We supply feed-axis drives to a large machine-tool builder, who reopens our prices every year. We need a 750 W AC servo motor with a junction box, so that fitters can wire it in conduit on the machine.

1. Volume is 10,000 a year, at a middle price. Bearings and shaft seal must be catalogue sizes sold by several makers, so that we can rebid them.
2. Rating: 2.39 N m at 3,000 r/min, 7.1 N m for 3 s, 4,500 r/min at most. No brake.
3. Our drive gives three phases at 200 V, 5 A continuous and 14 A peak, and handles overload protection.
4. Rated torque must hold continuously in a 40 C room, bolted to an anodised aluminium plate 250 x 250 x 6 mm.
5. Machine face: 80 mm square flange, pilot 70 h7 and 3 mm high, four 6.6 mm holes on a 90 mm circle, M6 screws entered from the motor's side. Plain shaft 16 h6, ending 32 mm from the flange; hubs stop 5 mm from it.
6. The shaft carries 392 N radially at the middle of its 32 mm and 147 N axially either way, for 20,000 hours at 3,000 r/min.
7. Feedback: 2,500 lines a turn, index and commutation signals, RS-422 on 5 V, through a 15-way plug.
8. Two Pg 21 conduits leave to one side. Fitters need an M4 earth point.
9. Coolant spray: IP65, both as shipped and with conduits fitted.
10. Room: 200 mm behind the flange face, 110 mm above the shaft axis, 90 mm wide without conduits. Mass under 4.5 kg.
11. The encoder must be replaceable without disturbing the rotor.
12. The maker has machining, grinding, presswork, coil winding, electronics assembly and painting, and buys castings of all kinds, extrusions, forgings, sheet metalwork, plastic and rubber mouldings, heat treatment and plating.

## Design

**What the flange leaves for the motor**

The machine face fixes most of the cross-section. M6 screws on a 90 mm circle sit at 31.8 mm from both centre lines, and they enter from behind, so the body needs a recess along each corner. With a 7.5 mm radius in the recess, the metal there ends 39.2 mm from the axis. The body sections locate on 74 mm registers, which leaves 2.2 mm outside them, and 1.6 where a casting has lost the most to draft. That caps the stator at about 70 mm. A 74 mm stator with the same 2 mm spigot wall would need a 78 mm register and leave 0.2 mm before draft.

So torque has to come from length. The rotor is 40 mm across in a 41 mm bore, and a 60 mm stack asks for 2.39 / (2 pi x 0.02² x 0.06) = 16 kPa of shear in the air gap, or 47 kPa at peak. At the same current a 50 mm stack would give only 2.0 N m. I take 60.

I choose twelve teeth with one coil each, and eight poles. An overlapping winding would run smoothly too, but its end turns cross each other and take length and copper. Here the end turns stand only 7 mm out of the iron. The field turns at 200 Hz at rated speed, hence 0.35 mm M270-35A sheet for the stator. The magnets lie in two rows 7.5 degrees apart, half of the 15 degrees at which cogging repeats.

The drive settles the turns. With 39 turns a tooth and four coils in series I estimate 0.6 N m per ampere and 36 V per 1,000 r/min.

- Rated current is 2.39 / 0.6 = 4.0 A, or 4.3 A hot, and peak is 7.1 / 0.6 = 11.8 A, say 12.5 A with saturation.
- Back-EMF at 4,500 r/min is 162 V; with the winding's drop, rated torque takes 180 V.
- Thirty turns would need 5.2 A, over the drive's 5 A. Fifty would make 208 V, over its 200 V.

The 0.75 mm wire then carries 9.7 A/mm² hot, which is high, so heat must leave easily. The stator is shrunk 0.1 mm tight into an aluminium frame. A frame 77 K warmer gives up 70 x 11e-6 x 77 = 0.06 mm of that, and a pin in a notch keeps the stack's angle.

**Five sections on one axis**

A single deep housing would save joints, but the stator's seat and a bearing seat would have to be machined down one long hole. I split the body instead: front shield 35 mm, frame 60, rear housing 38.5, rear shield 6.5 and encoder cover 36, together 176 mm. Four M4 tie bolts from the flange face clamp the first four. A 2.5 mm dowel clocks every joint, because the junction box sits on two sections at once and the encoder must know where the winding is.

The frame has one profile all along, so it is sawn from a 6063 extrusion. Its spigots are turned after the stator is shrunk in, since shrinking swells them. The shields and rear housing are die-cast A380, turned at their fits. At 10,000 a year their dies are reasonable, and machining them from solid is not.

**Shaft and bearings**

The radial load acts 16 mm before the flange. The bearing centres are at 15 and 120.5 mm, so the front bearing carries 392 x 136.5 / 105.5 = 507 N and the rear one 115 N. The shaft steps up from 16 mm to an 18 mm seal track, so the front bearing must have a larger bore than 18: a 6204. With axial load and preload its equivalent load is about 0.7 kN against a catalogue 13.5 kN. That gives (13.5 / 0.7)³ = 7,200 million turns, or 40,000 hours at 3,000 r/min.

The front bearing locates the rotor both ways, between a shoulder and a screwed retainer outside, and a collar and a circlip inside. The 6202 behind floats against a 60 N wave washer. The C45 shaft sees about 16 MPa of bending at its relief groove under the front bearing's rear edge. Tripled for the notch, that is still far below C45's roughly 250 MPa in alternating bending, so the shaft end, seal and bearings set its diameters, not strength.

**Reading 36 micrometres behind a warm motor**

With 2,500 lines at 14.5 mm radius, the lines are 36 um apart. A disc fixed straight to the motor shaft is the shorter way. But 147 N of axial load overcomes the 60 N washer, so the shaft shifts by its bearing's play, and the sensor's gap is only about 0.3 mm once assembled. The encoder therefore gets its own shaft and two 688 bearings, driven through a PPS Oldham disc whose jaws grip both tangs by a nominal 0.04 mm against backlash. At the motor's tang tolerances can take 2 x (0.017 + 0.009) = 0.052 mm and leave play, so its flanks must be held to 0.009 mm too before release. The encoder stands on three posts, and slots let it turn about 4.7 degrees each way for alignment with the magnets.

**One box over two cable exits**

Power leaves the winding ahead of the rear bearing, and feedback leaves behind it. Bringing both out at one place would mean leading one cable past the bearing and through the rear shield. I put one box across both sections instead, with a foot on the rear housing and one on the encoder cover, so each cable rises straight into it. The price is that the box must come off before the encoder cover can.

The box is 108 x 73 x 50 mm, with both Pg 21 ports 51 mm apart in one long side. Its walls are 5 to 5.5 mm at the rim, with thicker blocks behind the port screws. Die casting tends to leave pores in such thick places, just where threads and seals are, so box and encoder cover are gravity die-cast in A356. Inside are a three-pole terminal block, an M4 earth tab and room for the 15-way plug.

The gaskets are squeezed until metal meets metal: the rim gasket goes from 2.5 to 2 mm under the lid, the foot gaskets from 1.9 to 1.5. The rings under the port plugs have no such stop and are to be tightened from 1.5 to 1.2. The body joints have O-rings, and each cable passes through a rubber grip under a screwed bush. The lid's bare face on the bare rim earths it.

**Putting it together**

The stator is wound, varnished and shrunk into the frame. The rotor is balanced by drilling its brass end rings, then held in the front shield by the retainer before the stator passes over it. Rear housing and rear shield follow, then the tie bolts. The encoder is built and trimmed aside and pushed on. Direct current from U to V and W holds the rotor while the encoder is turned to the start of track U. Its cable has a slack loop, so it is plugged in before the cover closes. Then the box goes on and is fitted out. I draw it open for wiring, with lid and port plugs beside the motor; it ships shut.

To change an encoder, the fitter removes box and cover, unplugs the cable and undoes three screws. The encoder plug doesn't pass its gland, so its contacts must be drawn out and the cable's cuff cut off before the box comes off, and the power leads freed as well. The rotor stays put, but the new encoder must be aligned again.

**Check against the brief**

- Catalogue bearings and seal: met (6204, 6202, 688; seal 18 x 30 x 7). The opto-sensor and its matched disc have a single source, a weak spot in price talks.
- Torque, speed and current: to be tested; by the sums above rated current and voltage stay within the drive's. Hot peak current isn't shown: 12.5 x 4.3 / 4.0 = 13.4 A is too near 14 A for an estimate. It must be worked out before release, and the stack lengthened if it goes over.
- Continuous heat: not met at the encoder cable's connector, the rest to be tested. I estimate 97 C at the frame, 118 C in the winding and 99 C on the encoder's main board. The flat cable there is rated 105 C, which is a thin margin, and the rating of its socket is to be checked against the data sheet. The encoder cable's JST GH header and plug, as drawn, are rated only to 85 C and must give way before release to a pair rated for at least 125 C, since 105 would leave only 6 K for errors in my estimate. Still to be worked out is which pair fits, with the cable's slack loop, into the 8.8 mm between board and cover, or how much longer the cover must be; the model still shows the JST GH pair. The frame is hot enough to burn a hand, so it carries a hot-surface sign on the side where the conduits leave, and the machine builder must guard it where people can reach it. On a poorer plate the motor must be derated. There is no thermistor; the drive's overload protection has to do.
- Machine face: met, with an 80 mm flange, pilot 70 h7 x 3, four 6.6 mm holes on 90 mm seated for M6 heads, and a 16 h6 shaft ending at 32 mm, its shoulder at 5.
- Shaft loads and life: bearing fatigue met at 40,000 hours against 20,000; grease life at this temperature to be tested, after the grease is chosen by its makers' life curves.
- Feedback: line count met; the signals have their wires and plug, but the emitter, the RS-422 line drivers and the flat cable's socket aren't in the model yet and must be placed; accuracy to be tested.
- Conduits and earth point: met, by two Pg 21 threads in one side and an M4 thread under the earth tab. Room for the plug with its mating half and the fitter's wires is to be tried.
- IP65: to be tested. Between screws the lid may lift 0.14 mm by my estimate, which leaves 14% squeeze on the gasket.
- Room: met. 176 mm behind the flange, 99.5 mm above the axis to the lid screws' heads, 81.7 mm wide over flange and port plugs.
- Mass: 3.7 kg estimated, met.
- Encoder replacement: met, since the rotor stays put, but freeing the box from its cables is slow work.
- Price: not costed.

design.py (build123d, millimetres) builds the pieces and their assembly, and ends with product, the parts list, where each made piece names the folder of its shop programs. Its other words: bodies: what moves as one, the first standing still; joins: how the copies of a body hold; joints: a tree, each at 0 in the pose drawn; cables: drawn only; order: each copy with the way it comes from, and how far; show: about six seconds of the product at work; stands: false if it is held, hung or bolted down; mounted: what a wall, door or bench holds; beside: lies by the product; in_place: wound, tied or threaded where it sits; yearly: how many are made in a year; spec: the ratings, loads, sizes and flows of such a product; drives: what moves each axis; tools: tool points with their payload; tolerances: datums, sizes and fits that matter, by piece. Part 1 of 3:

FILE: design.py
"""AC servo motor, 750 W, 3000 r/min rated and 4500 at most, 80 mm flange, with junction box. The box stands open for wiring; its lid and port plugs are unscrewed and lie beside the motor."""

import math
from functools import cache
from itertools import repeat

from build123d import *


# The motor lies along x with its flange face at x = 0. Pieces on its axis are built along their own z, with their own y up.

# Body
SIDE = 80
AXIS_Z = SIDE / 2
NOTCH, NOTCH_R, EDGE_R = 25.5, 7.5, 1.5  # the corner recesses that clear the mounting screws
FLANGE_T, FLANGE_CUT, FLANGE_STEP, FLANGE_BLEND = 7, 6.5, 0.3, 3
FRONT_L, FRAME_L, HOUSING_L, SHIELD_T, COVER_L = 35, 60, 38.5, 6.5, 36
X_FRAME = FRONT_L
X_HOUSING = X_FRAME + FRAME_L
X_SHIELD = X_HOUSING + HOUSING_L
X_COVER = X_SHIELD + SHIELD_T
FLUTES, FLUTE_W, FLUTE_DEEP = (34, 37), 1.6, 0.6  # grooves along two ledges of the frame
SIGN_SIDE, SIGN_R, SIGN_T = 25, 1.5, 0.1  # hot-surface sign on the frame's side, under the conduit ports
PILOT_D, PILOT_H = 70, 3  # IEC 60072 style face: pilot 70 h7, four 6.6 holes on PCD 90
MOUNT_PCD, MOUNT_D, MOUNT_SPOT_D = 90, 6.6, 11
REGISTER_D, REGISTER_DEEP, SPIGOT_L, SPIGOT_PLAY = 74, 4.3, 4, 0.04
BODY_RING, COVER_RING = (72, 1), (63, 1.5)  # O-rings, bore and cord
BODY_GROOVE, COVER_GROOVE = (72.4, 1.3), (63.6, 2)  # floor diameter and width
GROOVE_AT = 1.9  # from a spigot's root to the middle of its groove
TIE_AT, TIE_L, TIE_SEAT, TIE_HEAD_D = (20.8, 35), 135, 4.3, 7.5  # four M4 tie bolts from the flange face
DOWEL_AT, DOWEL_D, DOWEL_OUT, FRAME_DOWEL_L, SHIELD_DOWEL_L = (15.5, 36.5), 2.5, 3, 8, 12  # one dowel clocks each joint of the body
DOWEL_TIGHT, DOWEL_PLAY, DOWEL_LEAD, REAM_STOCK, REAM_CLEAR = 0.01, 0.03, 0.3, 0.2, 0.8
LEAD_IN = 0.5

# Castings and holes
STOCK, GRAVITY_STOCK, DRAFT, CORE_DRAFT = 0.5, 1, 0.8, 2
LOBE_CORE_D, LOBE_WEB = 4.3, 2.5
PITCH = {2: 0.4, 2.5: 0.45, 3: 0.5, 3.5: 0.6, 4: 0.7, 5: 0.8}
CLEAR = {2: 2.4, 2.5: 2.9, 3: 3.4, 4: 4.5}
DRILL_POINT = 140

# Bearings and shaft seal: bore, outside, width
FRONT_BEARING, REAR_BEARING, ENCODER_BEARING, SEAL = (20, 47, 14), (15, 35, 11), (8, 16, 5), (18, 30, 7)  # 6204, 6202, 688
INNER_RING = {20: 28.6, 15: 21.4, 8: 10.6}
X_FRONT_BEARING, X_REAR_BEARING, X_SEAL_SEAT = 8, 115, 4.5
X_RETAINER = X_FRONT_BEARING + FRONT_BEARING[2]
BEARING_NIP = 0.15  # the outer ring stands out of its hub, so that the retainer clamps the narrowest bearing too
X_FRONT_HUB = X_RETAINER - BEARING_NIP
FRONT_WEB, FRONT_HUB_D, FRONT_RECESS = (1, 4), 54, (18.5, 32)
RIB_T = 2.5
RETAINER_D, RETAINER_BORE, RETAINER_T, RETAINER_R, RETAINER_ANGLES, RETAINER_DEEP = 64, 41.5, 1.9, 27, (90, 210, 330), 7
REAR_WAVE, ENCODER_WAVE = (34.6, 29, 0.4, 1.7), (11, 8.2, 0.12, 0.8)  # wave washers: outside, bore, strip, fitted height; free 3 and 1.2 high, they push 60 and 10 N
REAR_HUB_D, REAR_HUB_L, REAR_SEAT_D, REAR_STEP = 42, 19, 35.02, (29, 3)
CREEP_RING, CREEP_GROOVE, CREEP_AT = (35, 1.5), (37.6, 2), 6  # a greased O-ring keeps the floating outer ring from creeping round
REAR_SEAT_END = X_REAR_BEARING + REAR_BEARING[2] + REAR_WAVE[3] - X_SHIELD
FRONT_CLIP, ENCODER_CLIP = (19, 1.2, 4, 2.6, 3.6), (7.6, 0.8, 3.2, 1.5, 1.8)  # DIN 471: groove, thickness, lug, back, gap

# Shaft
SHAFT_D, SHAFT_OUT = 16, 32  # plain end 16 h6
SHOULDER_OUT, SEAL_LEAD = 5, (0.4, 1.1)  # a hub stops on a square shoulder 2 off the pilot; a cone behind it leads the seal's lip on
COLLAR_D, CORE_SEAT_D, NECK_D, JOURNAL_FIT = 26, 22.06, 19, 0.005  # journals k5; the balance rings are shrunk on 0.06 tight
CENTRE_THREAD, CENTRE_DEEP = 5, 12  # M5 centre hole for drawing on a coupling
RELIEF_W, RELIEF_DEEP = 1.3, 0.3
KEY_W, KEY_L, KEY_SUNK, KEY_TOP, KEYSEAT_L = 6, 59.5, 3.5, 13.8, 66  # DIN 6885 B 6 x 6, through all sheets of the core
TANG_W, TANG_H, TANG_LEAD = 3, 2.5, 0.4  # Oldham coupling
X_TANG = X_REAR_BEARING + REAR_BEARING[2] + 0.8

# Stator, 12 slots; each coil has 39 turns of 0.75 wire, four in series to a phase (0.92 ohm), star point on the ring board
SLOTS, STATOR_SHEET = 12, 0.35
STATOR_LAYERS = math.floor(FRAME_L / STATOR_SHEET)
STATOR_PITCH = (FRAME_L - STATOR_SHEET) / (STATOR_LAYERS - 1)  # a sheet with its varnish
FRAME_BORE, FRAME_STEP_D = 70, 68.4
STATOR_D, STATOR_BORE = 70.1, 41  # 0.1 tight; a hot frame gives up 0.06 of it
STATOR_PIN, STATOR_PIN_AT, STATOR_NOTCH = (3, 6), 56, (3.1, 33.8)  # a pin in the frame's underside clocks the stack by a notch: width, radius of its floor
TOOTH_W, TOOTH_ROOT, TOOTH_NECK, TOOTH_TIP, SLOT_MOUTH = 5.2, 31.4, 22, 21.3, 2.6
PEG_R, PEG_D, PEG_L, PEG_HOLE, PEG_ANGLES = 33.1, 1.4, 2.4, 1.6, (90, 210, 330)
LINER_T, WEDGE_T, WEDGE_LAP = 0.18, 0.25, 1.6
CAP_T, CAP_WALL, CAP_H, CHEEK_H = 2.5, (32.4, 33.8), 8.5, 6.5  # the plate's thickness is the creepage from the end turns to the iron
COIL_SPAN, NEEDLE_LANE, WIRE_D, TAIL_AT = (22.3, 31.2), 2, 0.75, (27.3, 3.7)  # the winder's needle passes between two finished coils
RING_BOARD_D, RING_BOARD_BORE, BOARD_T, TAIL_HOLE = 70, 38, 1.6, 1.1
LEAD_PAD_R, LEAD_HOLE, FIRST_TEETH = 30.8, 1.6, (0, 1, 2)  # the teeth at which U, V and W begin; one of U's lies in line with the encoder's sensor
X_RING_BOARD = X_HOUSING + CAP_H

# Rotor, 8 poles in two rows, a north pole over the key, air gap 0.5
POLES, SKEW, SHEET = 8, 7.5, 0.5
LAYERS = round(FRAME_L / SHEET)
CORE_D, CORE_BORE, POLE_RIB_W, POLE_RIB_H = 33.5, 22.1, 1, 0.8
MAGNET_T, MAGNET_EDGE, MAGNET_L, GLUE_LINE, ROTOR_D = 2.95, 1.5, 29.5, 0.05, 40
BALANCE_D, BALANCE_BORE, BALANCE_T, BALANCE_HOLE, BALANCE_HOLE_R = 39.5, 22, 4, 3, 15.5

# Encoder, 2500 lines with index and commutation tracks
POST_R, POST_D, POST_H, POST_ANGLES, POST_DEEP = 26, 8, 8, (90, 210, 330), 6
WASHER = (7, 0.5)  # spreads each screw's load over the edges of its slot
X_DECK = X_COVER + POST_H
DECK_D, DECK_T, HUB_D, HUB_L, DECK_SLOT = 61, 3, 22, 10.5, 4
BEARING_SHOULDER, SHOULDER_BORE, ENCODER_SEAT_D = 1.5, 14, 16.02  # outer rings bonded
ENCODER_JOURNAL_D, ENCODER_SLIDE_D = 8.004, 7.98  # the rear inner ring is pressed on; the front one slides, and its glue cures under the wave washer's push
X_OPTICS = X_DECK + DECK_T
ENCODER_SPAN = 2 * ENCODER_BEARING[2] + BEARING_SHOULDER
# The lines are 36 um apart. The lens makes the light of the 0.2 mm blue emitter parallel within 0.8 degrees, so that their shadow
# crosses the air gap and the sensor's window with over half its contrast. The sensor's phased array is the reticle.
SENSOR, DETECTOR_T, OPTICAL_GAP = (5, 5, 0.9), 0.8, 0.45  # the sensor's solder and the bearing's width and play leave about 0.3 of the gap
DISC_D, DISC_T, DISC_FLANGE_D, TRACK_R = 33, 1, 16, 14.5
DISC_PILOT_D = 7.7  # loose in the disc's bore, so that the disc is centred by its tracks
DISC_AT = DETECTOR_T + SENSOR[2] + OPTICAL_GAP
LENS_D, LENS_CLEAR_D, LENS_RIM, LENS_T, LENS_AT = 5, 4, 1.2, 1.8, 4.4  # f 7: the emitter lies in its focus, 5.8 behind its flat side
COUPLING_D, COUPLING_WEB, COUPLING_PLAY, JAW = 14, 1.5, 0.2, (12, 1, 4)
COUPLING_T = COUPLING_WEB + 2 * JAW[2]
COUPLING_SLOT = TANG_W - 0.04  # the thin jaws spring, and press on their tang with about 40 N, hot or cold
FLANK_PLACE, SHAFT_FLANK_PLACE = 0.009, 0.017  # plus or minus: each flank of the jaws and the encoder's tang, and of the motor's tang
DUST_D, DUST_WALL, DUST_H, EAR_R, EAR_D = 44, 1.5, 11.6, 25.5, 6.6
HOLDER_D, HOLDER_H = 7.6, 8
OPTICS_ANGLE = 270
DETECTOR_R, DETECTOR_SPAN, DETECTOR_SCREW = (8.6, 29.8), 33, (26, 21)  # its screws lie outside the dust ring, so that it is trimmed while the encoder runs
X_MAIN_BOARD = X_OPTICS + DUST_H
MAIN_BOARD_HOLE, DETECTOR_HOLE, FLAT_CABLE_R = 2.7, 2.4, (18.5, 24.8, 27.5)  # the flat cable's socket, pads and rise
HEADER, HEADER_Y, HEADER_PITCH, WAYS = (22, 7.15, 4.25), 13, 1.25, 15  # JST GH, mated

# Encoder cover
COVER_AF, COVER_FLAT, COVER_END_T = 73, 26, 3
COVER_BORE, LUG_T, LUG_SPAN, LUG_AT = 66, 5, 50, (33, 21.7)
SEAT_Y, SEAT_W = 39, 42  # the milled seats of the junction box

# Junction box; its origin is the middle of its underside
BOX_L, BOX_W, BOX_H, BOX_FLOOR, BOX_DRAFT = 108, 73, 50, 3.5, 1
BOX_X, FOOT_H = 122, 3
BOX_Z = AXIS_Z + SEAT_Y + FOOT_H
END_WALL, SIDE_WALL, CORNER_CUT, ROOM_DRAFT = 5, 5.5, 10, 1.5
REAR_BLOCK, MID_BLOCK = (38.6, 20.5), (-12.3, 8.3, 24.5)  # metal behind the port screws
LID_AT, LID_MID, LID_DEEP = (49.5, 32), (1, -5), 8  # the middle screws are staggered: far side, near side
RIM_LINE, RIM_CUT, RIM_BEND_R, RIM_SLOPE, RIM_GROOVE = (51.5, 34), 10.8, 4.7, 65, (2.8, 2)
LID_BOSS_R = RIM_BEND_R + 3
RIM_GASKET = (1.8, 2.5)  # the lid seats on the rim and squeezes it 20%
LID_T, LID_WALL, LID_EDGE_R, LID_DRAFT, LID_SCREW = 3.5, 3, 0.5, (3, 6), (4, 10)
LIP_H, LIP_W, LIP_R, LIP_PLAY, LIP_END = 3, 3, 6, 0.5, 18.5  # the lid's lip is its pilot in the box; with its narrow rear end it enters one way only
NUB_GRIP, RIM_NUBS, FOOT_NUBS = 0.2, 14, 6  # round nubs, wider than the groove, keep each gasket in it
PORT_X, PORT_Z, PORT_D, PORT_PITCH, PORT_DEEP = (-27.5, 23.5), 25, 28.3, 1.588, 12  # Pg 21 conduit thread
PORT_CORE_D, PORT_GROOVE, PORT_SCREWS, WIDE_SCREWS, SCREW_DEEP = 25.6, (32, 37.4, 1.5), (35, 33), (43.5, 41), 6.5
PORT_PLUG, PORT_PLUG_BORE, PORT_PLUG_SLOT = (33, 4, 8), 22, (20, 2.5, 2)  # Pg 21, DIN 40430: head's diameter and height, thread's length
PORT_SEAL, PORT_SEAL_FITTED = (33, 28, 1.5), 1.2  # flat ring under the plug's head
ENTRY_X = (117 - BOX_X, 157.5 - BOX_X)  # power, encoder; a socket 23 across reaches both bushes
PLINTH, PLINTH_H = (33.5, 18, 4), 1.5  # low steps in the floor's rear corners: x, y, radius
PAD, PAD_H, FOOT, FOOT_SCREWS = 18, 3.5, (26.4, 41.4), (13, 28)
FOOT_LINE, FOOT_GROOVE, FOOT_GASKET, FOOT_HOLE_D = (21, 36, 4.5), (2.4, 1.5), (1.5, 1.9), 3.6  # squeezed 21%, groove 84% full
BUSH_AF, BUSH_HEX_H, BUSH_RING_D, BUSH_H, BUSH_MOUTH = 15.875, 2.5, 15.6, 5.5, (10, 4.5)
BUSH_THREAD, BUSH_PITCH, BUSH_NOSE_D, BUSH_L, BUSH_BORE, GLAND_DEEP, ENTRY_D = 12, 1, 10.6, 6, 8, 6.8, 8
GRIP_L, GRIP_FIT = 4.8, 0.1  # each entry is a gland: the bush presses the grip to 4 against the motor's seat, and the grip closes on the cable
BUSH_Z = BOX_FLOOR + PAD_H
EARTH_AT, EARTH_W, EARTH_L, EARTH_H, EARTH_T, EARTH_SCREW_Y, LABEL_D = (19.5, 12), 12, 17.6, 14, 3.04, 11, 9
EARTH_HOLE, EARTH_SINK = 4.2, 6.8

# Terminal block, leads and encoder plug
BLOCK_AT, BLOCK_Z, BLOCK, BLOCK_END_H = (-24, 1.5), 24, (21, 50, 6.5), 7
POLE_PITCH, BARRIER, BLOCK_SCREWS, PEDESTAL_D = 10, (22.4, 1.6, 13), (10, 41), 7
BARRIER_END, BLOCK_RIM = (1, 3.6), (1.2, 9)
STRIP, STRIP_TOP = (17, 7, 1.5), 7.3
LUG_D, LUG_SHEET, BARREL_D, BARREL_Z, BARREL_END = 6.6, 0.8, 3.4, 2.1, 9
LEAD_D, LEAD_BEND, SLEEVE_D, SLEEVE_ARC, SLEEVE_GRIP = 2, 6.8, 5.2, 48, 0.3
PLUG, PLUG_PITCH, PLUG_AT, PLUG_ANGLE = (25, 21, 13.6), 4.14, (164.5, 21.5, 143), 38
SHEATH_D, SHEATH_BORE, SHEATH_BEND, CORE_WIRE_D, CUFF_D, CUFF_L = 7, 4.7, 28, 0.9, 9, 5
POWER_SHEATH_Z, POWER_SHEATH_L, LEAD_LAY_R = 74, 20, 1.3
BUNDLE_D, BUNDLE_Z, BUNDLE_REACH, BUNDLE_ANGLE = 8.2, 91, 7.5, 153  # the sleeve that takes the three leads under the block
SHEATH_Z, SHEATH_KNEE_Z, SHEATH_END = 71, 100, (161, 9, 120)
CORE_PITCH, LOOP_TOP, LOOP_BOTTOM, LOOP_X = 0.93, 66, 31, (166.8, 172.2)  # the cores' slack loop inside the cover

# The box's two states
BOX_OPEN = True  # True: open for wiring. False: as shipped, with the encoder plug stowed and lid and port plugs screwed tight
ASIDE_Y, ASIDE_X = -125, (0, 40)  # where the lid and the port plugs are laid down
STOWED_AT, STOWED_ANGLE = (152, -9, 120), 180  # the encoder plug under the lid


def polar(radius, angle):
    return radius * math.cos(math.radians(angle)), radius * math.sin(math.radians(angle))


def slope(angle):
    return math.tan(math.radians(angle))


def turned(corners, angle):
    """Corners (x, y, radius) turned about the origin."""
    c, s = polar(1, angle)
    return [(x * c - y * s, x * s + y * c, *rest) for x, y, *rest in corners]


def around(corners, count):
    return [corner for k in range(count) for corner in turned(corners, 360 * k / count)]


def four(x, y):
    return [(x, y), (-x, y), (-x, -y), (x, -y)]


def oblong(length, width, radius):
    return [(x, y, radius) for x, y in four(length / 2, width / 2)]


def outline(corners):
    """The face inside corners (x, y) or (x, y, radius)."""
    points = [Vector(*corner[:2]) for corner in corners]
    turns = []
    for k, (point, corner) in enumerate(zip(points, corners)):
        back, ahead = (points[k - 1] - point).normalized(), (points[(k + 1) % len(points)] - point).normalized()
        radius, half = sum(corner[2:]), math.acos(back.dot(ahead)) / 2
        reach = radius / math.tan(half)
        turns.append((point + back * reach, point + (back + ahead).normalized() * (radius / math.sin(half) - radius), point + ahead * reach))
    with BuildSketch() as sketch:
        with BuildLine():
            for (start, middle, end), following in zip(turns, turns[1:] + turns[:1]):
                if (end - start).length > 1e-6:
                    ThreePointArc(start, middle, end)
                if (following[0] - end).length > 1e-6:
                    Line(end, following[0])
        make_face()
    return sketch.face()


def drafted(face, start, end, angle):
    """A face drawn along z from start to end, narrowing by the draft angle."""
    with BuildPart() as body:
        extrude(face, amount=abs(end - start), dir=(0, 0, 1), taper=angle)
        if end < start:
            mirror(about=Plane.XY, mode=Mode.REPLACE)
    return body.part.moved(Location((0, 0, start)))


def revolved(corners):
    """A section of corners (r, z) or (r, z, radius) revolved about z."""
    with BuildPart() as body:
        revolve(Plane.XZ * outline(corners), axis=Axis.Z)
    return body.part


def cone(diameter, start, end, angle):
    """A round boss or core pin of that diameter at start, narrowing toward end."""
    return revolved([(0, start), (diameter / 2, start), (diameter / 2 - abs(end - start) * slope(angle), end), (0, end)])


def tube(outside, bore, start, end):
    return revolved([(bore / 2, start), (outside / 2, start), (outside / 2, end), (bore / 2, end)])


def drill_depth(size, deep):
    """How deep the tap drill's point goes under a thread of that depth."""
    return deep + 2 * PITCH[size] + (size - PITCH[size]) / 2 / slope(DRILL_POINT / 2)


def tapped(size, deep):
    """A blind tapped hole from z = 0 down."""
    core = (size - PITCH[size]) / 2
    return revolved([(0, 1), (size / 2, 1), (size / 2, -deep), (core, -deep), (core, -deep - 2 * PITCH[size]), (0, -drill_depth(size, deep))])


def ream_depth(diameter, deep):
    """How deep the drill's point goes under a reamed hole of that depth."""
    return deep + REAM_CLEAR + (diameter - REAM_STOCK) / 2 / slope(DRILL_POINT / 2)


def dowel_socket():
    """A blind reamed hole from z = 0 down, which takes the end of the next piece's dowel."""
    r, core, deep = (DOWEL_D + DOWEL_PLAY) / 2, (DOWEL_D - REAM_STOCK) / 2, DOWEL_OUT + LEAD_IN
    return revolved([(0, 0), (r + DOWEL_LEAD, 0), (r, -DOWEL_LEAD), (r, -deep), (core, -deep), (core, -deep - REAM_CLEAR), (0, -ream_depth(DOWEL_D, deep))])


def at_dowel(station, way):
    """The dowel's place on a joint face that looks along way (1 or -1)."""
    return Location((*DOWEL_AT, station), (90 - 90 * way, 0, 0))


def socket(diameter, deep, way):
    """A bore with its lead-in, from a face at z = 0 along way (1 or -1)."""
    r = diameter / 2
    return revolved([(0, 0), (r + LEAD_IN, 0), (r, way * LEAD_IN), (r, way * deep), (0, way * deep)])


def spigot_waste(diameter, groove, way):
    """What the lathe takes off round a spigot whose root is at z = 0: the face, the fit, its lead-in and its O-ring groove."""
    r, (floor, width) = (diameter - SPIGOT_PLAY) / 2, groove
    near, far, end = GROOVE_AT - width / 2, GROOVE_AT + width / 2, SPIGOT_L + 0.2
    section = [(SIDE, 0), (r, 0), (r, near), (floor / 2, near), (floor / 2, far), (r, far), (r, end - LEAD_IN), (r - LEAD_IN, end), (SIDE, end)]
    return revolved([(a, way * b) for a, b in section])


def body_corners(half):
    return around([(half, NOTCH, EDGE_R), (NOTCH, NOTCH, NOTCH_R), (NOTCH, half, EDGE_R)], 4)


SECTION = body_corners(SIDE / 2)
TIE_HOLES = four(*TIE_AT)
LOBES = TIE_HOLES + four(*TIE_AT[::-1])
MOUNT_HOLES = [polar(MOUNT_PCD / 2, 45 + 90 * k) for k in range(4)]
RETAINER_HOLES = [polar(RETAINER_R, a) for a in RETAINER_ANGLES]
POSTS = [polar(POST_R, a) for a in POST_ANGLES]
PEGS = [polar(PEG_R, a) for a in PEG_ANGLES]
EARS = [(EAR_R, 0), (-EAR_R, 0)]
OPTICS = polar(TRACK_R, OPTICS_ANGLE)
DETECTOR_HOLES = [polar(DETECTOR_SCREW[0], OPTICS_ANGLE + side * DETECTOR_SCREW[1]) for side in (-1, 1)]
FOOT_HOLES = four(FOOT_SCREWS[0] / 2, FOOT_SCREWS[1] / 2)
HOUSING_ENTRY, COVER_ENTRY = BOX_X + ENTRY_X[0] - X_HOUSING, BOX_X + ENTRY_X[1] - X_COVER


# ---- Body


def lobe_cores(length):
    """A core pin from each end into each of the body's eight lobes."""
    with BuildPart() as cores:
        with Locations(*LOBES):
            add(cone(LOBE_CORE_D, -STOCK, (length - LOBE_WEB) / 2, CORE_DRAFT))
            add(cone(LOBE_CORE_D, length + STOCK, (length + LOBE_WEB) / 2, CORE_DRAFT))
    return cores.part


def flange_blends():
    """The fillets between the flange's back and the four corner recesses."""
    half, top, size = SIDE / 2 - FLANGE_STEP - EDGE_R, FLANGE_T + FLANGE_BLEND, 30
    with BuildPart() as recess:
        extrude(Plane.XY.offset(FLANGE_T) * outline(oblong(size, size, NOTCH_R)), amount=size, dir=(0, 0, 1))
        fillet(recess.faces().sort_by(Axis.Z)[0].edges(), FLANGE_BLEND + 0.5)
    with BuildPart() as blends:
        add(drafted(outline(oblong(2 * half, 2 * half, 2 * FLANGE_CUT)), FLANGE_T - 1, top, CORE_DRAFT))
        with Locations(*four(NOTCH + size / 2 - 0.3, NOTCH + size / 2 - 0.3)):
            add(recess.part, mode=Mode.SUBTRACT)
    return blends.part


@cache
def front_shield_casting():
    flange = around([(SIDE / 2, SIDE / 2 - FLANGE_CUT, EDGE_R), (SIDE / 2 - FLANGE_CUT, SIDE / 2, EDGE_R)], 4)
    lean, (web_front, web_back) = slope(CORE_DRAFT), FRONT_WEB
    nose, back, hub_top, shoulder = -PILOT_H - STOCK, FRONT_L + STOCK, X_FRONT_HUB + STOCK, X_FRONT_BEARING + STOCK
    room, hub, seat, seal = REGISTER_D / 2 - 1, FRONT_HUB_D / 2, FRONT_BEARING[1] / 2 - 0.3, SEAL[1] / 2 - 0.3
    (inner, outer), floor = FRONT_RECESS, X_SEAL_SEAT + 1.5
    with BuildPart() as casting:
        add(drafted(outline(flange), -STOCK, FLANGE_T, DRAFT))
        add(drafted(outline(body_corners(SIDE / 2 - FLANGE_STEP)), -STOCK, back, DRAFT))
        add(flange_blends())
        add(cone(PILOT_D + 2 * STOCK, -STOCK, nose, CORE_DRAFT))
        # ribbed recess inside the pilot
        add(revolved([(inner, nose), (inner + 0.4, web_front, 1), (outer - 0.4, web_front, 1), (outer, nose)]), mode=Mode.SUBTRACT)
        with PolarLocations((inner + outer) / 2, 4, 45):
            add(drafted(outline(oblong(outer - inner + 2, RIB_T + 0.5, 0)), web_front + 0.5, -PILOT_H / 2, 3))
        # room for the end turns round the ribbed bearing hub
        add(revolved([(0, back), (0, hub_top), (hub, hub_top), (hub + (hub_top - web_back) * lean, web_back, 1.5), (room - (back - web_back) * lean, web_back, 1.5), (room, back)]), mode=Mode.SUBTRACT)
        with PolarLocations((hub + room) / 2, 6, 30):
            add(drafted(outline(oblong(room - hub + 3, RIB_T + 1, 0)), web_back - 0.5, X_RETAINER - 3, CORE_DRAFT))
        with Locations(*RETAINER_HOLES):
            add(cone(7.2, web_back - 0.5, hub_top, 1.5))
        add(revolved([(0, hub_top), (seat, hub_top), (seat - 0.5, shoulder, 0.5), (seat - 3, shoulder), (seat - 3.2, floor, 1), (seal - 2.6, floor), (seal - 2.7, X_SEAL_SEAT - STOCK), (seal - 0.3, X_SEAL_SEAT - STOCK, 0.5), (seal, nose), (0, nose)]), mode=Mode.SUBTRACT)
        add(lobe_cores(FRONT_L), mode=Mode.SUBTRACT)
        with Locations(*MOUNT_HOLES):
            add(cone(MOUNT_D - 0.3, FLANGE_T, -STOCK, 3), mode=Mode.SUBTRACT)
    return casting.part


def make_front_shield():
    pilot = PILOT_D / 2
    with BuildPart() as shield:
        add(front_shield_casting())
        add(revolved([(SIDE, 0), (pilot, 0), (pilot, LEAD_IN - PILOT_H), (pilot - LEAD_IN, -PILOT_H), (0, -PILOT_H), (0, -PILOT_H - 2), (SIDE, -PILOT_H - 2)]), mode=Mode.SUBTRACT)
        add(tube(2 * SIDE, 0, FRONT_L, FRONT_L + 2), mode=Mode.SUBTRACT)
        add(tube(RETAINER_D + 1, 0, X_FRONT_HUB, X_FRONT_HUB + 2), mode=Mode.SUBTRACT)
        with Locations((0, 0, FRONT_L)):
            add(socket(REGISTER_D, REGISTER_DEEP, -1), mode=Mode.SUBTRACT)
        with Locations((0, 0, X_FRONT_HUB)):
            add(socket(FRONT_BEARING[1], X_FRONT_HUB - X_FRONT_BEARING, -1), mode=Mode.SUBTRACT)
            with Locations(*RETAINER_HOLES):
                add(tapped(3, RETAINER_DEEP), mode=Mode.SUBTRACT)
        with Locations((0, 0, -PILOT_H)):
            add(socket(SEAL[1], PILOT_H + X_SEAL_SEAT, 1), mode=Mode.SUBTRACT)
        with Locations(Plane.XY.rotated((180, 0, 0))):
            with Locations(*MOUNT_HOLES):
                Hole(MOUNT_D / 2, FLANGE_T + 1)
            with Locations(*TIE_HOLES):
                CounterBoreHole(CLEAR[4] / 2, TIE_HEAD_D / 2, TIE_SEAT, FRONT_L + 1)
        with Locations(*MOUNT_HOLES):
            add(tube(MOUNT_SPOT_D, 0, FLANGE_T, FRONT_L), mode=Mode.SUBTRACT)  # seats for the mounting screws' heads
        with Locations(at_dowel(FRONT_L, 1)):
            add(dowel_socket(), mode=Mode.SUBTRACT)
    return shield.part


def frame_section():
    """The extrusion's outline, with the grooves in two opposite ledges."""
    flutes = [corner for at in FLUTES for corner in ((-at + FLUTE_W / 2, NOTCH, 0.4), (-at, NOTCH - FLUTE_DEEP, 0.4), (-at - FLUTE_W / 2, NOTCH, 0.4))]
    return around(SECTION[:5] + flutes + SECTION[5:6], 2)


def make_frame():
    """Its spigots are turned to size after the stator is shrunk in, true to the stator's bore."""
    dowel, deep = (DOWEL_D - DOWEL_TIGHT) / 2, FRAME_DOWEL_L - DOWEL_OUT
    with BuildPart() as frame:
        extrude(Plane.XY.offset(-SPIGOT_L) * outline(frame_section()), amount=FRAME_L + 2 * SPIGOT_L, dir=(0, 0, 1))
        with Locations(*TIE_HOLES):
            Hole(CLEAR[4] / 2)
        Hole(FRAME_STEP_D / 2)
        add(spigot_waste(REGISTER_D, BODY_GROOVE, -1), mode=Mode.SUBTRACT)
        with Locations((0, 0, FRAME_L)):
            add(spigot_waste(REGISTER_D, BODY_GROOVE, 1), mode=Mode.SUBTRACT)
        with Locations((0, 0, FRAME_L + SPIGOT_L)):
            add(socket(FRAME_BORE, FRAME_L + SPIGOT_L, -1), mode=Mode.SUBTRACT)  # the stack stops on the step at its end
        with Locations(at_dowel(0, -1), at_dowel(FRAME_L, 1)):
            add(revolved([(0, 0), (dowel, 0), (dowel, -deep - REAM_CLEAR), (0, -ream_depth(DOWEL_D, deep))]), mode=Mode.SUBTRACT)
        with Locations(Plane(origin=(0, -SIDE / 2, STATOR_PIN_AT), z_dir=(0, -1, 0))):
            Hole((STATOR_PIN[0] - DOWEL_TIGHT) / 2, STATOR_PIN[1])
    return frame.part


def seat_plane(station):
    """The seat of a box foot: x along the motor, z up."""
    return Plane(origin=(0, SEAT_Y, station), x_dir=(0, 0, 1), z_dir=(0, 1, 0))


@cache
def rear_housing_casting():
    with BuildPart() as casting:
        add(drafted(outline(SECTION), -STOCK, HOUSING_L + STOCK, DRAFT))
        for end in (-STOCK, HOUSING_L + STOCK):
            add(cone(REGISTER_D - 2 * STOCK, end, HOUSING_L / 2, CORE_DRAFT), mode=Mode.SUBTRACT)
        add(lobe_cores(HOUSING_L), mode=Mode.SUBTRACT)
    return casting.part


def make_rear_housing():
    with BuildPart() as housing:
        add(rear_housing_casting())
        for face, way in ((0, 1), (HOUSING_L, -1)):
            add(tube(2 * SIDE, 0, face, face - 2 * way), mode=Mode.SUBTRACT)
            with Locations((0, 0, face)):
                add(socket(REGISTER_D, REGISTER_DEEP, way), mode=Mode.SUBTRACT)
            with Locations(at_dowel(face, -way)):
                add(dowel_socket(), mode=Mode.SUBTRACT)
        with Locations(*TIE_HOLES):
            Hole(CLEAR[4] / 2)
        with Locations(seat_plane(HOUSING_ENTRY)):
            Box(SIDE, SIDE, 2, align=(Align.CENTER, Align.CENTER, Align.MIN), mode=Mode.SUBTRACT)
            Hole(ENTRY_D / 2, 10)
            with Locations(*FOOT_HOLES):
                Hole(3 / 2, 10)
    return housing.part


@cache
def rear_shield_casting():
    back, lean, web = SHIELD_T + STOCK, slope(CORE_DRAFT), 2.5
    front_ring, rear_ring, hub, seat = REGISTER_D / 2 + STOCK, COVER_BORE / 2 + STOCK, REAR_HUB_D / 2, REAR_BEARING[1] / 2 - 0.3
    step, step_end = REAR_STEP[0] / 2, REAR_STEP[1]
    with BuildPart() as casting:
        add(drafted(outline(SECTION), -STOCK, back, DRAFT))
        # spigots, ribbed bearing hub and the posts of the encoder
        add(cone(2 * front_ring, -STOCK, -SPIGOT_L, CORE_DRAFT))
        add(revolved([(0, -SPIGOT_L), (front_ring - 3.5, -SPIGOT_L), (front_ring - 3.9, web, 1), (0, web)]), mode=Mode.SUBTRACT)
        add(cone(2 * (hub + (REAR_HUB_L + web) * lean), web, -REAR_HUB_L, CORE_DRAFT))
        with PolarLocations((hub + front_ring - 3) / 2, 6, 30):
            add(drafted(outline(oblong(front_ring - hub - 1, RIB_T + 0.5, 0)), web + 0.5, 1 - SPIGOT_L, 3))
        add(revolved([(rear_ring - 4.7, back), (rear_ring, back), (rear_ring - 0.15, SHIELD_T + SPIGOT_L), (rear_ring - 4.4, SHIELD_T + SPIGOT_L)]))
        with Locations(*POSTS):
            add(cone(POST_D, SHIELD_T, SHIELD_T + POST_H + STOCK, CORE_DRAFT))
        add(revolved([(0, -REAR_HUB_L), (seat, -REAR_HUB_L), (seat - 0.45, REAR_SEAT_END - STOCK), (step + 0.3, REAR_SEAT_END - STOCK), (step, step_end, 1), (HUB_D / 2 - 0.4, step_end), (HUB_D / 2 - 0.6, back), (0, back)]), mode=Mode.SUBTRACT)
    return casting.part


def make_rear_shield():
    post_top = SHIELD_T + POST_H
    with BuildPart() as shield:
        add(rear_shield_casting())
        add(spigot_waste(REGISTER_D, BODY_GROOVE, -1), mode=Mode.SUBTRACT)
        with Locations((0, 0, SHIELD_T)):
            add(spigot_waste(COVER_BORE, COVER_GROOVE, 1), mode=Mode.SUBTRACT)
        add(tube(SIDE, 0, post_top, post_top + 2), mode=Mode.SUBTRACT)
        with Locations((0, 0, -REAR_HUB_L)):
            add(socket(REAR_SEAT_D, REAR_HUB_L + REAR_SEAT_END, 1), mode=Mode.SUBTRACT)
        with Locations((0, 0, CREEP_AT - REAR_HUB_L)):
            Cylinder(CREEP_GROOVE[0] / 2, CREEP_GROOVE[1], mode=Mode.SUBTRACT)
        Hole(HUB_D / 2)
        with Locations(DOWEL_AT):
            Hole((DOWEL_D - DOWEL_TIGHT) / 2)
        with Locations(*TIE_HOLES):
            Hole(4 / 2)
        with Locations(*four(*LUG_AT)):
            Hole(3 / 2)
        with Locations(*[(x, y, post_top) for x, y in POSTS]):
            add(tapped(3, POST_DEEP), mode=Mode.SUBTRACT)
    return shield.part


@cache
def encoder_cover_casting():
    half, flat, seat = COVER_AF / 2, COVER_FLAT / 2, SEAT_W / 2
    side = [(flat, -half, 2.5), (half, -flat, 2.5), (half, flat, 2.5), (seat, half + flat - seat, 1.5), (seat, SEAT_Y + GRAVITY_STOCK + 0.5, 2.5)]
    room, mouth, deep = COVER_BORE / 2 - GRAVITY_STOCK, -GRAVITY_STOCK, COVER_L - COVER_END_T
    with BuildPart() as casting:
        add(drafted(outline(side + [(-x, y, r) for x, y, r in reversed(side)]), mouth, COVER_L, DRAFT))
        fillet(casting.faces().sort_by(Axis.Z)[-1].edges(), 1.2)
        add(drafted(outline(oblong(COVER_AF, LUG_SPAN, 3)), mouth, LUG_T, DRAFT))
        add(revolved([(0, mouth), (room, mouth), (room - deep * slope(ROOM_DRAFT), deep, 2), (0, deep)]), mode=Mode.SUBTRACT)
    return casting.part


def make_encoder_cover():
    with BuildPart() as cover:
        add(encoder_cover_casting())
        add(tube(2 * SIDE, 0, -2, 0), mode=Mode.SUBTRACT)
        add(socket(COVER_BORE, REGISTER_DEEP, 1), mode=Mode.SUBTRACT)
        with Locations(at_dowel(0, -1)):
            add(dowel_socket(), mode=Mode.SUBTRACT)
        with Locations(*four(*LUG_AT)):
            Hole(CLEAR[3] / 2, LUG_T + 1)
        with Locations(seat_plane(COVER_ENTRY)):
            Box(SIDE, SIDE, 2, align=(Align.CENTER, Align.CENTER, Align.MIN), mode=Mode.SUBTRACT)
            Hole(ENTRY_D / 2, 10)
            with Locations(*FOOT_HOLES):
                add(tapped(3, SCREW_DEEP), mode=Mode.SUBTRACT)
    return cover.part


def make_retainer():
    with BuildPart() as retainer:
        with BuildSketch():
            Circle(RETAINER_D / 2)
            Circle(RETAINER_BORE / 2, mode=Mode.SUBTRACT)
            with Locations(*RETAINER_HOLES):
                Circle(CLEAR[3] / 2, mode=Mode.SUBTRACT)
        extrude(amount=RETAINER_T)
    return retainer.part


# ---- Stator

SLOT_ANGLE = 360 / SLOTS
TAILS = [tail for k in range(SLOTS) for tail in turned([(TAIL_AT[0], -TAIL_AT[1]), TAIL_AT], SLOT_ANGLE * k)]  # start and finish of each coil
LEAD_PADS = [polar(LEAD_PAD_R, SLOT_ANGLE * k - math.degrees(math.atan2(TAIL_AT[1], TAIL_AT[0]))) for k in FIRST_TEETH]


def slot_corners():
    """The slot that lies about the x axis."""
    side = [(STATOR_BORE / 2 - 1, -SLOT_MOUTH / 2, 0), (TOOTH_TIP, -SLOT_MOUTH / 2, 0.3)] + turned([(TOOTH_NECK, TOOTH_W / 2, 0.4), (TOOTH_ROOT, TOOTH_W / 2, 0.4)], -SLOT_ANGLE / 2)
    return side + [(TOOTH_ROOT / math.cos(math.pi / SLOTS), 0, 1)] + [(x, -y, r) for x, y, r in reversed(side)]


def stator_face(outside, bore):
    with BuildSketch() as sketch:
        Circle(outside / 2)
        Circle(bore / 2, mode=Mode.SUBTRACT)
        with PolarLocations(0, SLOTS, SLOT_ANGLE / 2):
            add(outline(slot_corners()), mode=Mode.SUBTRACT)
    return sketch.sketch


def notch_corners():
    width, floor = STATOR_NOTCH
    return [(x, y - floor - 1, r) for x, y, r in oblong(width, 2, 0.25)]


def make_stator_lamination():
    with BuildPart() as lamination:
        with BuildSketch():
            add(stator_face(STATOR_D, STATOR_BORE))
            add(outline(notch_corners()), mode=Mode.SUBTRACT)
        extrude(amount=STATOR_SHEET)
        with Locations(*PEGS):
            Hole(PEG_HOLE / 2)
    return lamination.part


def make_slot_liner():
    """Lines the whole slot, round both shoes and out through the mouth, and runs on through both insulators."""
    with BuildPart() as liner:
        with BuildSketch():
            add(outline(slot_corners()))
            offset(amount=-LINER_T, mode=Mode.SUBTRACT)
            Circle(STATOR_BORE / 2 + 0.1, mode=Mode.SUBTRACT)
        extrude(amount=FRAME_L + 2 * CAP_T)
    return liner.part


def make_slot_wedge():
    """A strip folded to a T: its foot laps the liner on both shoes and shuts the mouth, and its doubled web parts the two phases."""
    tip, neck = (Vector(*corner[:2]) for corner in slot_corners()[1:3])
    along = (neck - tip).normalized()
    inward = Vector(-along.Y, along.X)
    heel = tip + inward * LINER_T
    toe, lift = heel + along * WEDGE_LAP, inward * WEDGE_T
    side = [(p.X, p.Y) for p in (heel, toe, toe + lift, heel + lift)] + [((heel + lift).X, -WEDGE_T), (TOOTH_ROOT + 0.7, -WEDGE_T)]
    with BuildPart() as wedge:
        extrude(outline(side + [(x, -y) for x, y in reversed(side)]), amount=FRAME_L + 2 * CAP_T, dir=(0, 0, 1))
    return wedge.part


def make_insulator():
    inner, outer = CAP_WALL
    cheek = TOOTH_NECK - STATOR_BORE / 2 - 0.4
    with BuildPart() as cap:
        extrude(stator_face(2 * outer, STATOR_BORE + 0.6), amount=CAP_T)
        add(revolved([(inner, CAP_T), (outer, CAP_T), (outer - 0.07, CAP_H), (inner + 0.07, CAP_H)]))
        with PolarLocations(TOOTH_NECK - cheek / 2, SLOTS):
            add(drafted(outline(oblong(cheek, TOOTH_W, 0)), CAP_T, CHEEK_H, 0.6))  # cheeks that keep the end turns out of the bore
        with Locations(*PEGS):
            add(cone(PEG_D, 0, -PEG_L, 0.6))
            add(cone(PEG_D, CAP_H, CAP_H + PEG_L, 0.6))
    return cap.part


def make_coil():
    """Wound round the tooth that lies along x, with its two ends led up to the ring board."""
    width, length = TOOTH_W + 2 * LINER_T, FRAME_L + 2 * CAP_T
    with BuildPart() as coil:
        for at in COIL_SPAN:
            build = at * slope(SLOT_ANGLE / 2) - NEEDLE_LANE / 2 / math.cos(math.pi / SLOTS) - width / 2
            with BuildSketch(Plane.YZ.offset(at)):
                RectangleRounded(width + 2 * build, length + 2 * build, build + 0.5)
        loft(ruled=True)
        Box(SIDE, width, length, mode=Mode.SUBTRACT)
        with Locations((TAIL_AT[0], -TAIL_AT[1], length / 2), (*TAIL_AT, length / 2)):
            Cylinder(WIRE_D / 2, CAP_H - CAP_T + BOARD_T + 0.8, align=(Align.CENTER, Align.CENTER, Align.MIN))
    return coil.part


def make_ring_board():
    with BuildPart() as board:
        with BuildSketch():
            Circle(RING_BOARD_D / 2)
            Circle(RING_BOARD_BORE / 2, mode=Mode.SUBTRACT)
            for places, size in ((PEGS, PEG_HOLE), (TAILS, TAIL_HOLE), (LEAD_PADS, LEAD_HOLE)):
                with Locations(*places):
                    Circle(size / 2, mode=Mode.SUBTRACT)
        extrude(amount=BOARD_T)
    return board.part


# ---- Rotor

X_CORE = X_FRAME - BALANCE_T
X_NECK = X_HOUSING + BALANCE_T + 1
X_TRACK, X_JOURNAL = SEAL_LEAD[1] - SHOULDER_OUT, X_SEAL_SEAT + 0.3
X_CLIP = X_FRONT_BEARING - FRONT_CLIP[1] - 0.1
SHAFT_GROOVES = [(FRONT_CLIP[0], X_CLIP), (FRONT_BEARING[0] - 2 * RELIEF_DEEP, X_RETAINER - RELIEF_W), (BALANCE_BORE - 2 * RELIEF_DEEP, X_CORE), (REAR_BEARING[0] - 2 * RELIEF_DEEP, X_REAR_BEARING)]


def shaft_steps(stock=0):
    """Radius and station of each corner from the front end to the rear; stock is what grinding takes off a side."""
    end, track, front, core, rear = (d / 2 + stock for d in (SHAFT_D, SEAL[0], FRONT_BEARING[0] + JOURNAL_FIT, CORE_SEAT_D, REAR_BEARING[0] + JOURNAL_FIT))
    tang = COUPLING_D / 2 - 1
    return [(end - 0.8 - stock, -SHAFT_OUT), (end, 0.8 + stock - SHAFT_OUT), (end, -SHOULDER_OUT - stock), (track - SEAL_LEAD[0], -SHOULDER_OUT - stock), (track, X_TRACK - stock), (track, X_JOURNAL),
            (front - 0.4 - stock, X_JOURNAL), (front, X_JOURNAL + 0.4 + stock), (front, X_RETAINER), (COLLAR_D / 2, X_RETAINER), (COLLAR_D / 2, X_CORE),
            (core, X_CORE), (core, X_NECK - LEAD_IN - stock), (core - LEAD_IN - stock, X_NECK), (NECK_D / 2, X_NECK),
            (NECK_D / 2, X_REAR_BEARING), (rear, X_REAR_BEARING), (rear, X_TANG - LEAD_IN - stock), (rear - LEAD_IN - stock, X_TANG), (tang, X_TANG), (tang, X_TANG + TANG_H - 0.3), (tang - 0.3, X_TANG + TANG_H)]


def tang_waste():
    """What the mill takes off both sides of a tang that lies along y and rises from z = 0, with its lead-in."""
    half = TANG_W / 2
    with BuildPart() as waste:
        extrude(Plane.XZ * outline([(half, 0), (COUPLING_D, 0), (COUPLING_D, TANG_H), (half - TANG_LEAD, TANG_H), (half, TANG_H - TANG_LEAD)]), amount=COUPLING_D, both=True)
        mirror(about=Plane.YZ)
    return waste.part


def make_shaft():
    with BuildPart() as shaft:
        add(revolved([(0, -SHAFT_OUT), *shaft_steps(), (0, X_TANG + TANG_H)]))
        for floor, start in SHAFT_GROOVES:
            add(tube(COLLAR_D, floor, start, start + RELIEF_W), mode=Mode.SUBTRACT)
        with Locations(Location((0, 0, -SHAFT_OUT), (180, 0, 0))):
            add(tapped(CENTRE_THREAD, CENTRE_DEEP), mode=Mode.SUBTRACT)
        with BuildSketch(Plane.ZX.offset(CORE_SEAT_D / 2 - KEY_SUNK)):
            with Locations((X_FRAME + FRAME_L / 2, 0)):
                SlotOverall(KEYSEAT_L, KEY_W)
        extrude(amount=KEY_W, mode=Mode.SUBTRACT)
        with Locations((0, 0, X_TANG)):
            add(tang_waste(), mode=Mode.SUBTRACT)
    return shaft.part


def make_key():
    with BuildPart() as key:
        with BuildSketch(Plane.ZX):
            Rectangle(KEY_L, KEY_W)
        extrude(amount=KEY_W)
    return key.part

def core_corners():
    """The rotor lamination: a rib between each two poles, and the poles half the skew off the keyway, so that a sheet turned over gives the second row."""
    r, half = CORE_D / 2, 180 / POLES
    foot = math.sqrt(r**2 - (POLE_RIB_W / 2) ** 2)
    seat = half - math.degrees(math.asin(POLE_RIB_W / 2 / r))
    rib = [(foot, -POLE_RIB_W / 2, 0), (r + POLE_RIB_H, -POLE_RIB_W / 2, 0.25), (r + POLE_RIB_H, POLE_RIB_W / 2, 0.25), (foot, POLE_RIB_W / 2, 0)]
    return turned(around([(r / math.cos(math.radians(seat)), 0, r - 0.1)] + turned(rib, half), POLES), SKEW / 2)


KEYWAY = [(x, y, 0.25) for x, y in ((KEY_W / 2 + 0.02, 9), (KEY_W / 2 + 0.02, KEY_TOP), (-KEY_W / 2 - 0.02, KEY_TOP), (-KEY_W / 2 - 0.02, 9))]


def make_rotor_lamination():
    with BuildPart() as lamination:
        with BuildSketch():
            add(outline(core_corners()))
            Circle(CORE_BORE / 2, mode=Mode.SUBTRACT)
            add(outline(KEYWAY), mode=Mode.SUBTRACT)
        extrude(amount=SHEET)
    return lamination.part


def magnet_face():
    seat = CORE_D / 2 + GLUE_LINE
    (low, high), gap = (seat, seat + MAGNET_EDGE), POLE_RIB_W / 2 + GLUE_LINE
    foot, edge = turned([(math.sqrt(r**2 - gap**2), -gap) for r in (low, high)], 180 / POLES)
    with BuildSketch() as sketch:
        with BuildLine():
            ThreePointArc((foot[0], -foot[1]), (seat, 0), foot)
            Line(foot, edge)
            ThreePointArc(edge, (seat + MAGNET_T, 0), (edge[0], -edge[1]))
            Line((edge[0], -edge[1]), (foot[0], -foot[1]))
        make_face()
    return sketch.sketch


def make_magnet():
    with BuildPart() as magnet:
        extrude(magnet_face(), amount=MAGNET_L, dir=(0, 0, 1))
    return magnet.part


def make_magnet_wrap():
    """Glass tape and resin over one row of magnets, turned to size."""
    with BuildPart() as wrap:
        with BuildSketch():
            Circle(ROTOR_D / 2)
            Circle(CORE_D / 2 + MAGNET_EDGE, mode=Mode.SUBTRACT)
            with PolarLocations(0, POLES):
                add(magnet_face(), mode=Mode.SUBTRACT)
        extrude(amount=FRAME_L / 2)
    return wrap.part


def make_balance_ring():
    with BuildPart() as ring:
        with BuildSketch():
            Circle(BALANCE_D / 2)
            Circle(BALANCE_BORE / 2, mode=Mode.SUBTRACT)
        extrude(amount=BALANCE_T)
        chamfer(ring.edges().filter_by(GeomType.CIRCLE), 0.3)
        with PolarLocations(BALANCE_HOLE_R, POLES):
            Hole(BALANCE_HOLE / 2)  # for the putty that trims the balance, once more holes are drilled between them on the heavy side
    return ring.part


# ---- Encoder

X_COUPLING = X_TANG + COUPLING_PLAY
ENCODER_TANG = X_COUPLING + COUPLING_T + COUPLING_PLAY - X_OPTICS  # the tang's root, from the deck's rear face


def make_coupling_disc(stock=0):
    """A web with a pair of spring jaws on each side; stock is what the mill takes off each jaw."""
    (length, thick, high), face, rim = JAW, COUPLING_SLOT / 2, COUPLING_D / 2
    root = high + COUPLING_WEB
    with BuildPart() as jaws:
        add(drafted(outline(oblong(length, COUPLING_SLOT + 2 * thick, 0)), root, COUPLING_T, 0.6))
        slot = [(face - 1.5 * stock, root), (face - stock, COUPLING_T - TANG_LEAD - stock), (face + TANG_LEAD, COUPLING_T)]
        extrude(Plane.YZ * outline(slot + [(-y, z) for y, z in reversed(slot)]), amount=rim, both=True, mode=Mode.SUBTRACT)
    with BuildPart() as disc:
        add(tube(COUPLING_D, 0, high, root))
        with Locations((0, 0, 0), Location((0, 0, COUPLING_T), (180, 0, 90))):
            add(jaws.part)
    return disc.part


@cache
def encoder_housing_casting():
    back, nose, seat = DECK_T + STOCK, -HUB_L, ENCODER_BEARING[1] / 2 - 0.3
    rear_seat = DECK_T - ENCODER_BEARING[2]
    front_seat, waist = rear_seat - BEARING_SHOULDER, SHOULDER_BORE / 2 - STOCK
    with BuildPart() as casting:
        add(cone(DECK_D, -STOCK, back, CORE_DRAFT))
        add(cone(HUB_D + 1.4, -STOCK, nose, CORE_DRAFT))
        add(revolved([(0, back), (seat, back), (seat - 0.3, rear_seat + STOCK), (waist + 0.1, rear_seat + STOCK), (waist, front_seat - STOCK), (seat - 0.3, front_seat - STOCK), (seat, nose), (0, nose)]), mode=Mode.SUBTRACT)
        with BuildSketch() as slot:
            SlotCenterToCenter(DECK_SLOT, CLEAR[3] + 0.3, rotation=90)  # lets the encoder be turned into line with the magnets
        with PolarLocations(POST_R, len(POSTS), POST_ANGLES[0]):
            add(drafted(slot.face(), back, -STOCK, 3), mode=Mode.SUBTRACT)
    return casting.part


def make_encoder_housing():
    hub, rear_seat = (HUB_D - SPIGOT_PLAY / 2) / 2, DECK_T - ENCODER_BEARING[2]
    with BuildPart() as housing:
        add(encoder_housing_casting())
        add(revolved([(SIDE, 0), (hub, 0), (hub, LEAD_IN - HUB_L), (hub - LEAD_IN, -HUB_L), (SIDE, -HUB_L)]), mode=Mode.SUBTRACT)
        add(tube(SIDE, 0, DECK_T, DECK_T + 2), mode=Mode.SUBTRACT)
        with Locations((0, 0, DECK_T)):
            add(socket(ENCODER_SEAT_D, ENCODER_BEARING[2], -1), mode=Mode.SUBTRACT)
        with Locations((0, 0, -HUB_L)):
            add(socket(ENCODER_SEAT_D, HUB_L + rear_seat - BEARING_SHOULDER, 1), mode=Mode.SUBTRACT)
        Hole(SHOULDER_BORE / 2)
        with Locations(*EARS):
            Hole(2.5 / 2)
        with Locations(*DETECTOR_HOLES):
            Hole(2 / 2)
    return housing.part


def encoder_shaft_steps():
    """Radius and station of each corner from the tang to the disc's pilot; z = 0 is the collar that the rear bearing meets."""
    journal, slide, collar, flange, end = ENCODER_JOURNAL_D / 2, ENCODER_SLIDE_D / 2, 5.2, DISC_FLANGE_D / 2, DISC_AT + DISC_T + 0.6
    tip, seat, pilot = ENCODER_TANG - TANG_H, -ENCODER_BEARING[2] - 0.5, DISC_PILOT_D / 2
    return [(slide - 0.3, tip), (slide, tip + 0.3), (slide, seat - 0.5), (journal, seat), (journal, 0), (collar, 0), (collar, 0.6), (flange, 0.6), (flange, DISC_AT), (pilot, DISC_AT), (pilot, end - 0.3), (pilot - 0.3, end)]


ENCODER_CLIP_AT = -ENCODER_SPAN - ENCODER_WAVE[3] - ENCODER_CLIP[1]
ENCODER_GROOVE = (ENCODER_CLIP_AT, ENCODER_CLIP_AT + ENCODER_CLIP[1] + 0.1)


def make_encoder_shaft():
    steps = encoder_shaft_steps()
    with BuildPart() as shaft:
        add(revolved([(0, steps[0][1]), *steps, (0, steps[-1][1])]))
        add(tube(DISC_FLANGE_D, ENCODER_CLIP[0], *ENCODER_GROOVE), mode=Mode.SUBTRACT)
        with Locations(Location((0, 0, ENCODER_TANG), (180, 0, 90))):
            add(tang_waste(), mode=Mode.SUBTRACT)
    return shaft.part


def make_code_disc():
    return tube(DISC_D, ENCODER_BEARING[0], 0, DISC_T)


def make_sensor():
    with BuildPart() as sensor:
        Box(*SENSOR, align=(Align.CENTER, Align.CENTER, Align.MIN))
    return sensor.part


def make_collimator():
    """Its rim lies on z = 0, and its crown looks down at the disc."""
    clear, crown = LENS_CLEAR_D / 2, LENS_RIM - LENS_T
    with BuildPart() as lens:
        with BuildSketch(Plane.XZ):
            with BuildLine():
                TangentArc((0, crown), (clear, 0), tangent=(1, 0))
                Polyline((clear, 0), (LENS_D / 2, 0), (LENS_D / 2, LENS_RIM), (0, LENS_RIM), (0, crown))
            make_face()
        revolve(axis=Axis.Z)
    return lens.part


def sector(radii, span, high):
    """A flat sector of a ring that reaches span to each side of the optics."""
    with BuildPart() as body:
        with BuildSketch(Plane.XZ.rotated((0, 0, OPTICS_ANGLE - span))):
            with Locations((radii[0], 0)):
                Rectangle(radii[1] - radii[0], high, align=Align.MIN)
        revolve(axis=Axis.Z, revolution_arc=2 * span)
    return body.part


def eared_face():
    """The outline that the dust ring and the main board share."""
    with BuildSketch() as sketch:
        Circle(DUST_D / 2)
        SlotCenterToCenter(2 * EAR_R, EAR_D)
        fillet([v for v in sketch.vertices() if abs(math.hypot(v.X, v.Y) - DUST_D / 2) < 0.01], 1.5)
    return sketch.face()


def make_dust_ring():
    room, foot = DUST_D - 2 * DUST_WALL, DUST_H - HOLDER_H
    with BuildPart() as ring:
        add(drafted(eared_face(), DUST_H, 0, 0.6))
        add(cone(room + 0.2, 0, DUST_H, 0.6), mode=Mode.SUBTRACT)
        with PolarLocations(room / 2 - 1.2, 1, OPTICS_ANGLE):
            add(drafted(outline(oblong(3.6, 3, 0)), DUST_H, foot + 1, 0.6))
        with Locations(OPTICS):  # holds the lens under the emitter and over the tracks
            add(cone(HOLDER_D, DUST_H, foot, 0.6))
            add(cone(LENS_D + 0.2, DUST_H, LENS_AT, 0.6), mode=Mode.SUBTRACT)
            add(cone(LENS_CLEAR_D + 0.1, LENS_AT, foot, 3), mode=Mode.SUBTRACT)
        with Locations(*EARS):
            add(cone(CLEAR[2.5] + 0.2, DUST_H, 0, 0.6), mode=Mode.SUBTRACT)
        add(sector(DETECTOR_R, DETECTOR_SPAN + 1, DETECTOR_T + 0.2), mode=Mode.SUBTRACT)  # the detector board passes under the wall
    return ring.part


def make_main_board():
    with BuildPart() as board:
        extrude(eared_face(), amount=BOARD_T, dir=(0, 0, 1))
        with Locations(*EARS):
            Hole(MAIN_BOARD_HOLE / 2)
    return board.part


def make_detector_board():
    with BuildPart() as board:
        add(sector(DETECTOR_R, DETECTOR_SPAN, DETECTOR_T))
        with Locations(*DETECTOR_HOLES):
            Hole(DETECTOR_HOLE / 2)
    return board.part


def make_header():
    """JST GH side-entry header with the cable's plug in it."""
    with BuildPart() as header:
        Box(*HEADER, align=(Align.CENTER, Align.CENTER, Align.MIN))
        with Locations(Plane(origin=(0, -HEADER[1] / 2, HEADER[2] / 2), x_dir=(1, 0, 0), z_dir=(0, -1, 0))):
            with GridLocations(HEADER_PITCH, 0, WAYS, 1):
                Box(1, 1.4, 5, mode=Mode.SUBTRACT)
    return header.part


# ---- Junction box

LID_HOLES = four(*LID_AT) + [(LID_MID[0], LID_AT[1]), (LID_MID[1], -LID_AT[1])]
PORT_HOLES = [(x + a, PORT_Z + b) for x, (w, h) in ((PORT_X[0], PORT_SCREWS), (PORT_X[1], PORT_SCREWS), (PORT_X[1], WIDE_SCREWS)) for a, b in four(w / 2, h / 2)]
BLOCK_HOLES = [(BLOCK_AT[0] + x, BLOCK_AT[1] + y) for x, y in four(BLOCK_SCREWS[0] / 2, BLOCK_SCREWS[1] / 2)]
BOX_HOLES = [(at + x, y) for at in ENTRY_X for x, y in FOOT_HOLES]
EARTH_SCREW = (EARTH_AT[0], EARTH_AT[1] + EARTH_SCREW_Y)
PORT_WALL = Plane.XZ.offset(BOX_W / 2)


def detour(x, edge, radius, blend):
    """Corners that lead an edge at y = edge inward round the middle lid screw at x, anticlockwise round the box."""
    side = math.copysign(1, edge)
    apex = LID_AT[1] - radius / math.cos(math.radians(RIM_SLOPE))
    half = (abs(edge) - apex) / slope(RIM_SLOPE)
    return [(x + side * half, edge, blend), (x, side * apex, radius), (x - side * half, edge, blend)]


def band(line, width):
    with BuildSketch() as sketch:
        offset(line, width / 2)
        offset(line, -width / 2, mode=Mode.SUBTRACT)
    return sketch.face()


def foot_band(width):
    """A band round a foot's cable entry and its four screws."""
    return band(outline(oblong(*FOOT_LINE)), width)


def rim_line():
    """The face inside the middle of the rim's groove."""
    x, y = RIM_LINE
    end = [(x - RIM_CUT, -y, 3), (x, RIM_CUT - y, 3), (x, y - RIM_CUT, 3), (x - RIM_CUT, y, 3)]
    return outline(end + detour(LID_MID[0], y, RIM_BEND_R, 3) + turned(end, 180) + detour(LID_MID[1], -y, RIM_BEND_R, 3))


def rim_band(width):
    return band(rim_line(), width)


@cache
def box_room():
    """The room inside the walls, as the core forms it."""
    x, y, (block_x, block_y), (left, right, front) = BOX_L / 2 - END_WALL, BOX_W / 2 - SIDE_WALL, REAR_BLOCK, MID_BLOCK
    corners = [(block_x, -y, 2), (block_x, -block_y, 1.5), (x, -block_y, 2), (x, block_y, 2), (block_x, block_y, 1.5), (block_x, y, 2), *detour(LID_MID[0], y, LID_BOSS_R, 2),
               (CORNER_CUT - x, y, 2), (-x, y - CORNER_CUT, 2), (-x, CORNER_CUT - y, 2), (CORNER_CUT - x, -y, 2), (left, -y, 2), (left, -front, 1.5), (right, -front, 1.5), (right, -y, 2)]
    return drafted(outline(corners), BOX_H + GRAVITY_STOCK, BOX_FLOOR, ROOM_DRAFT)
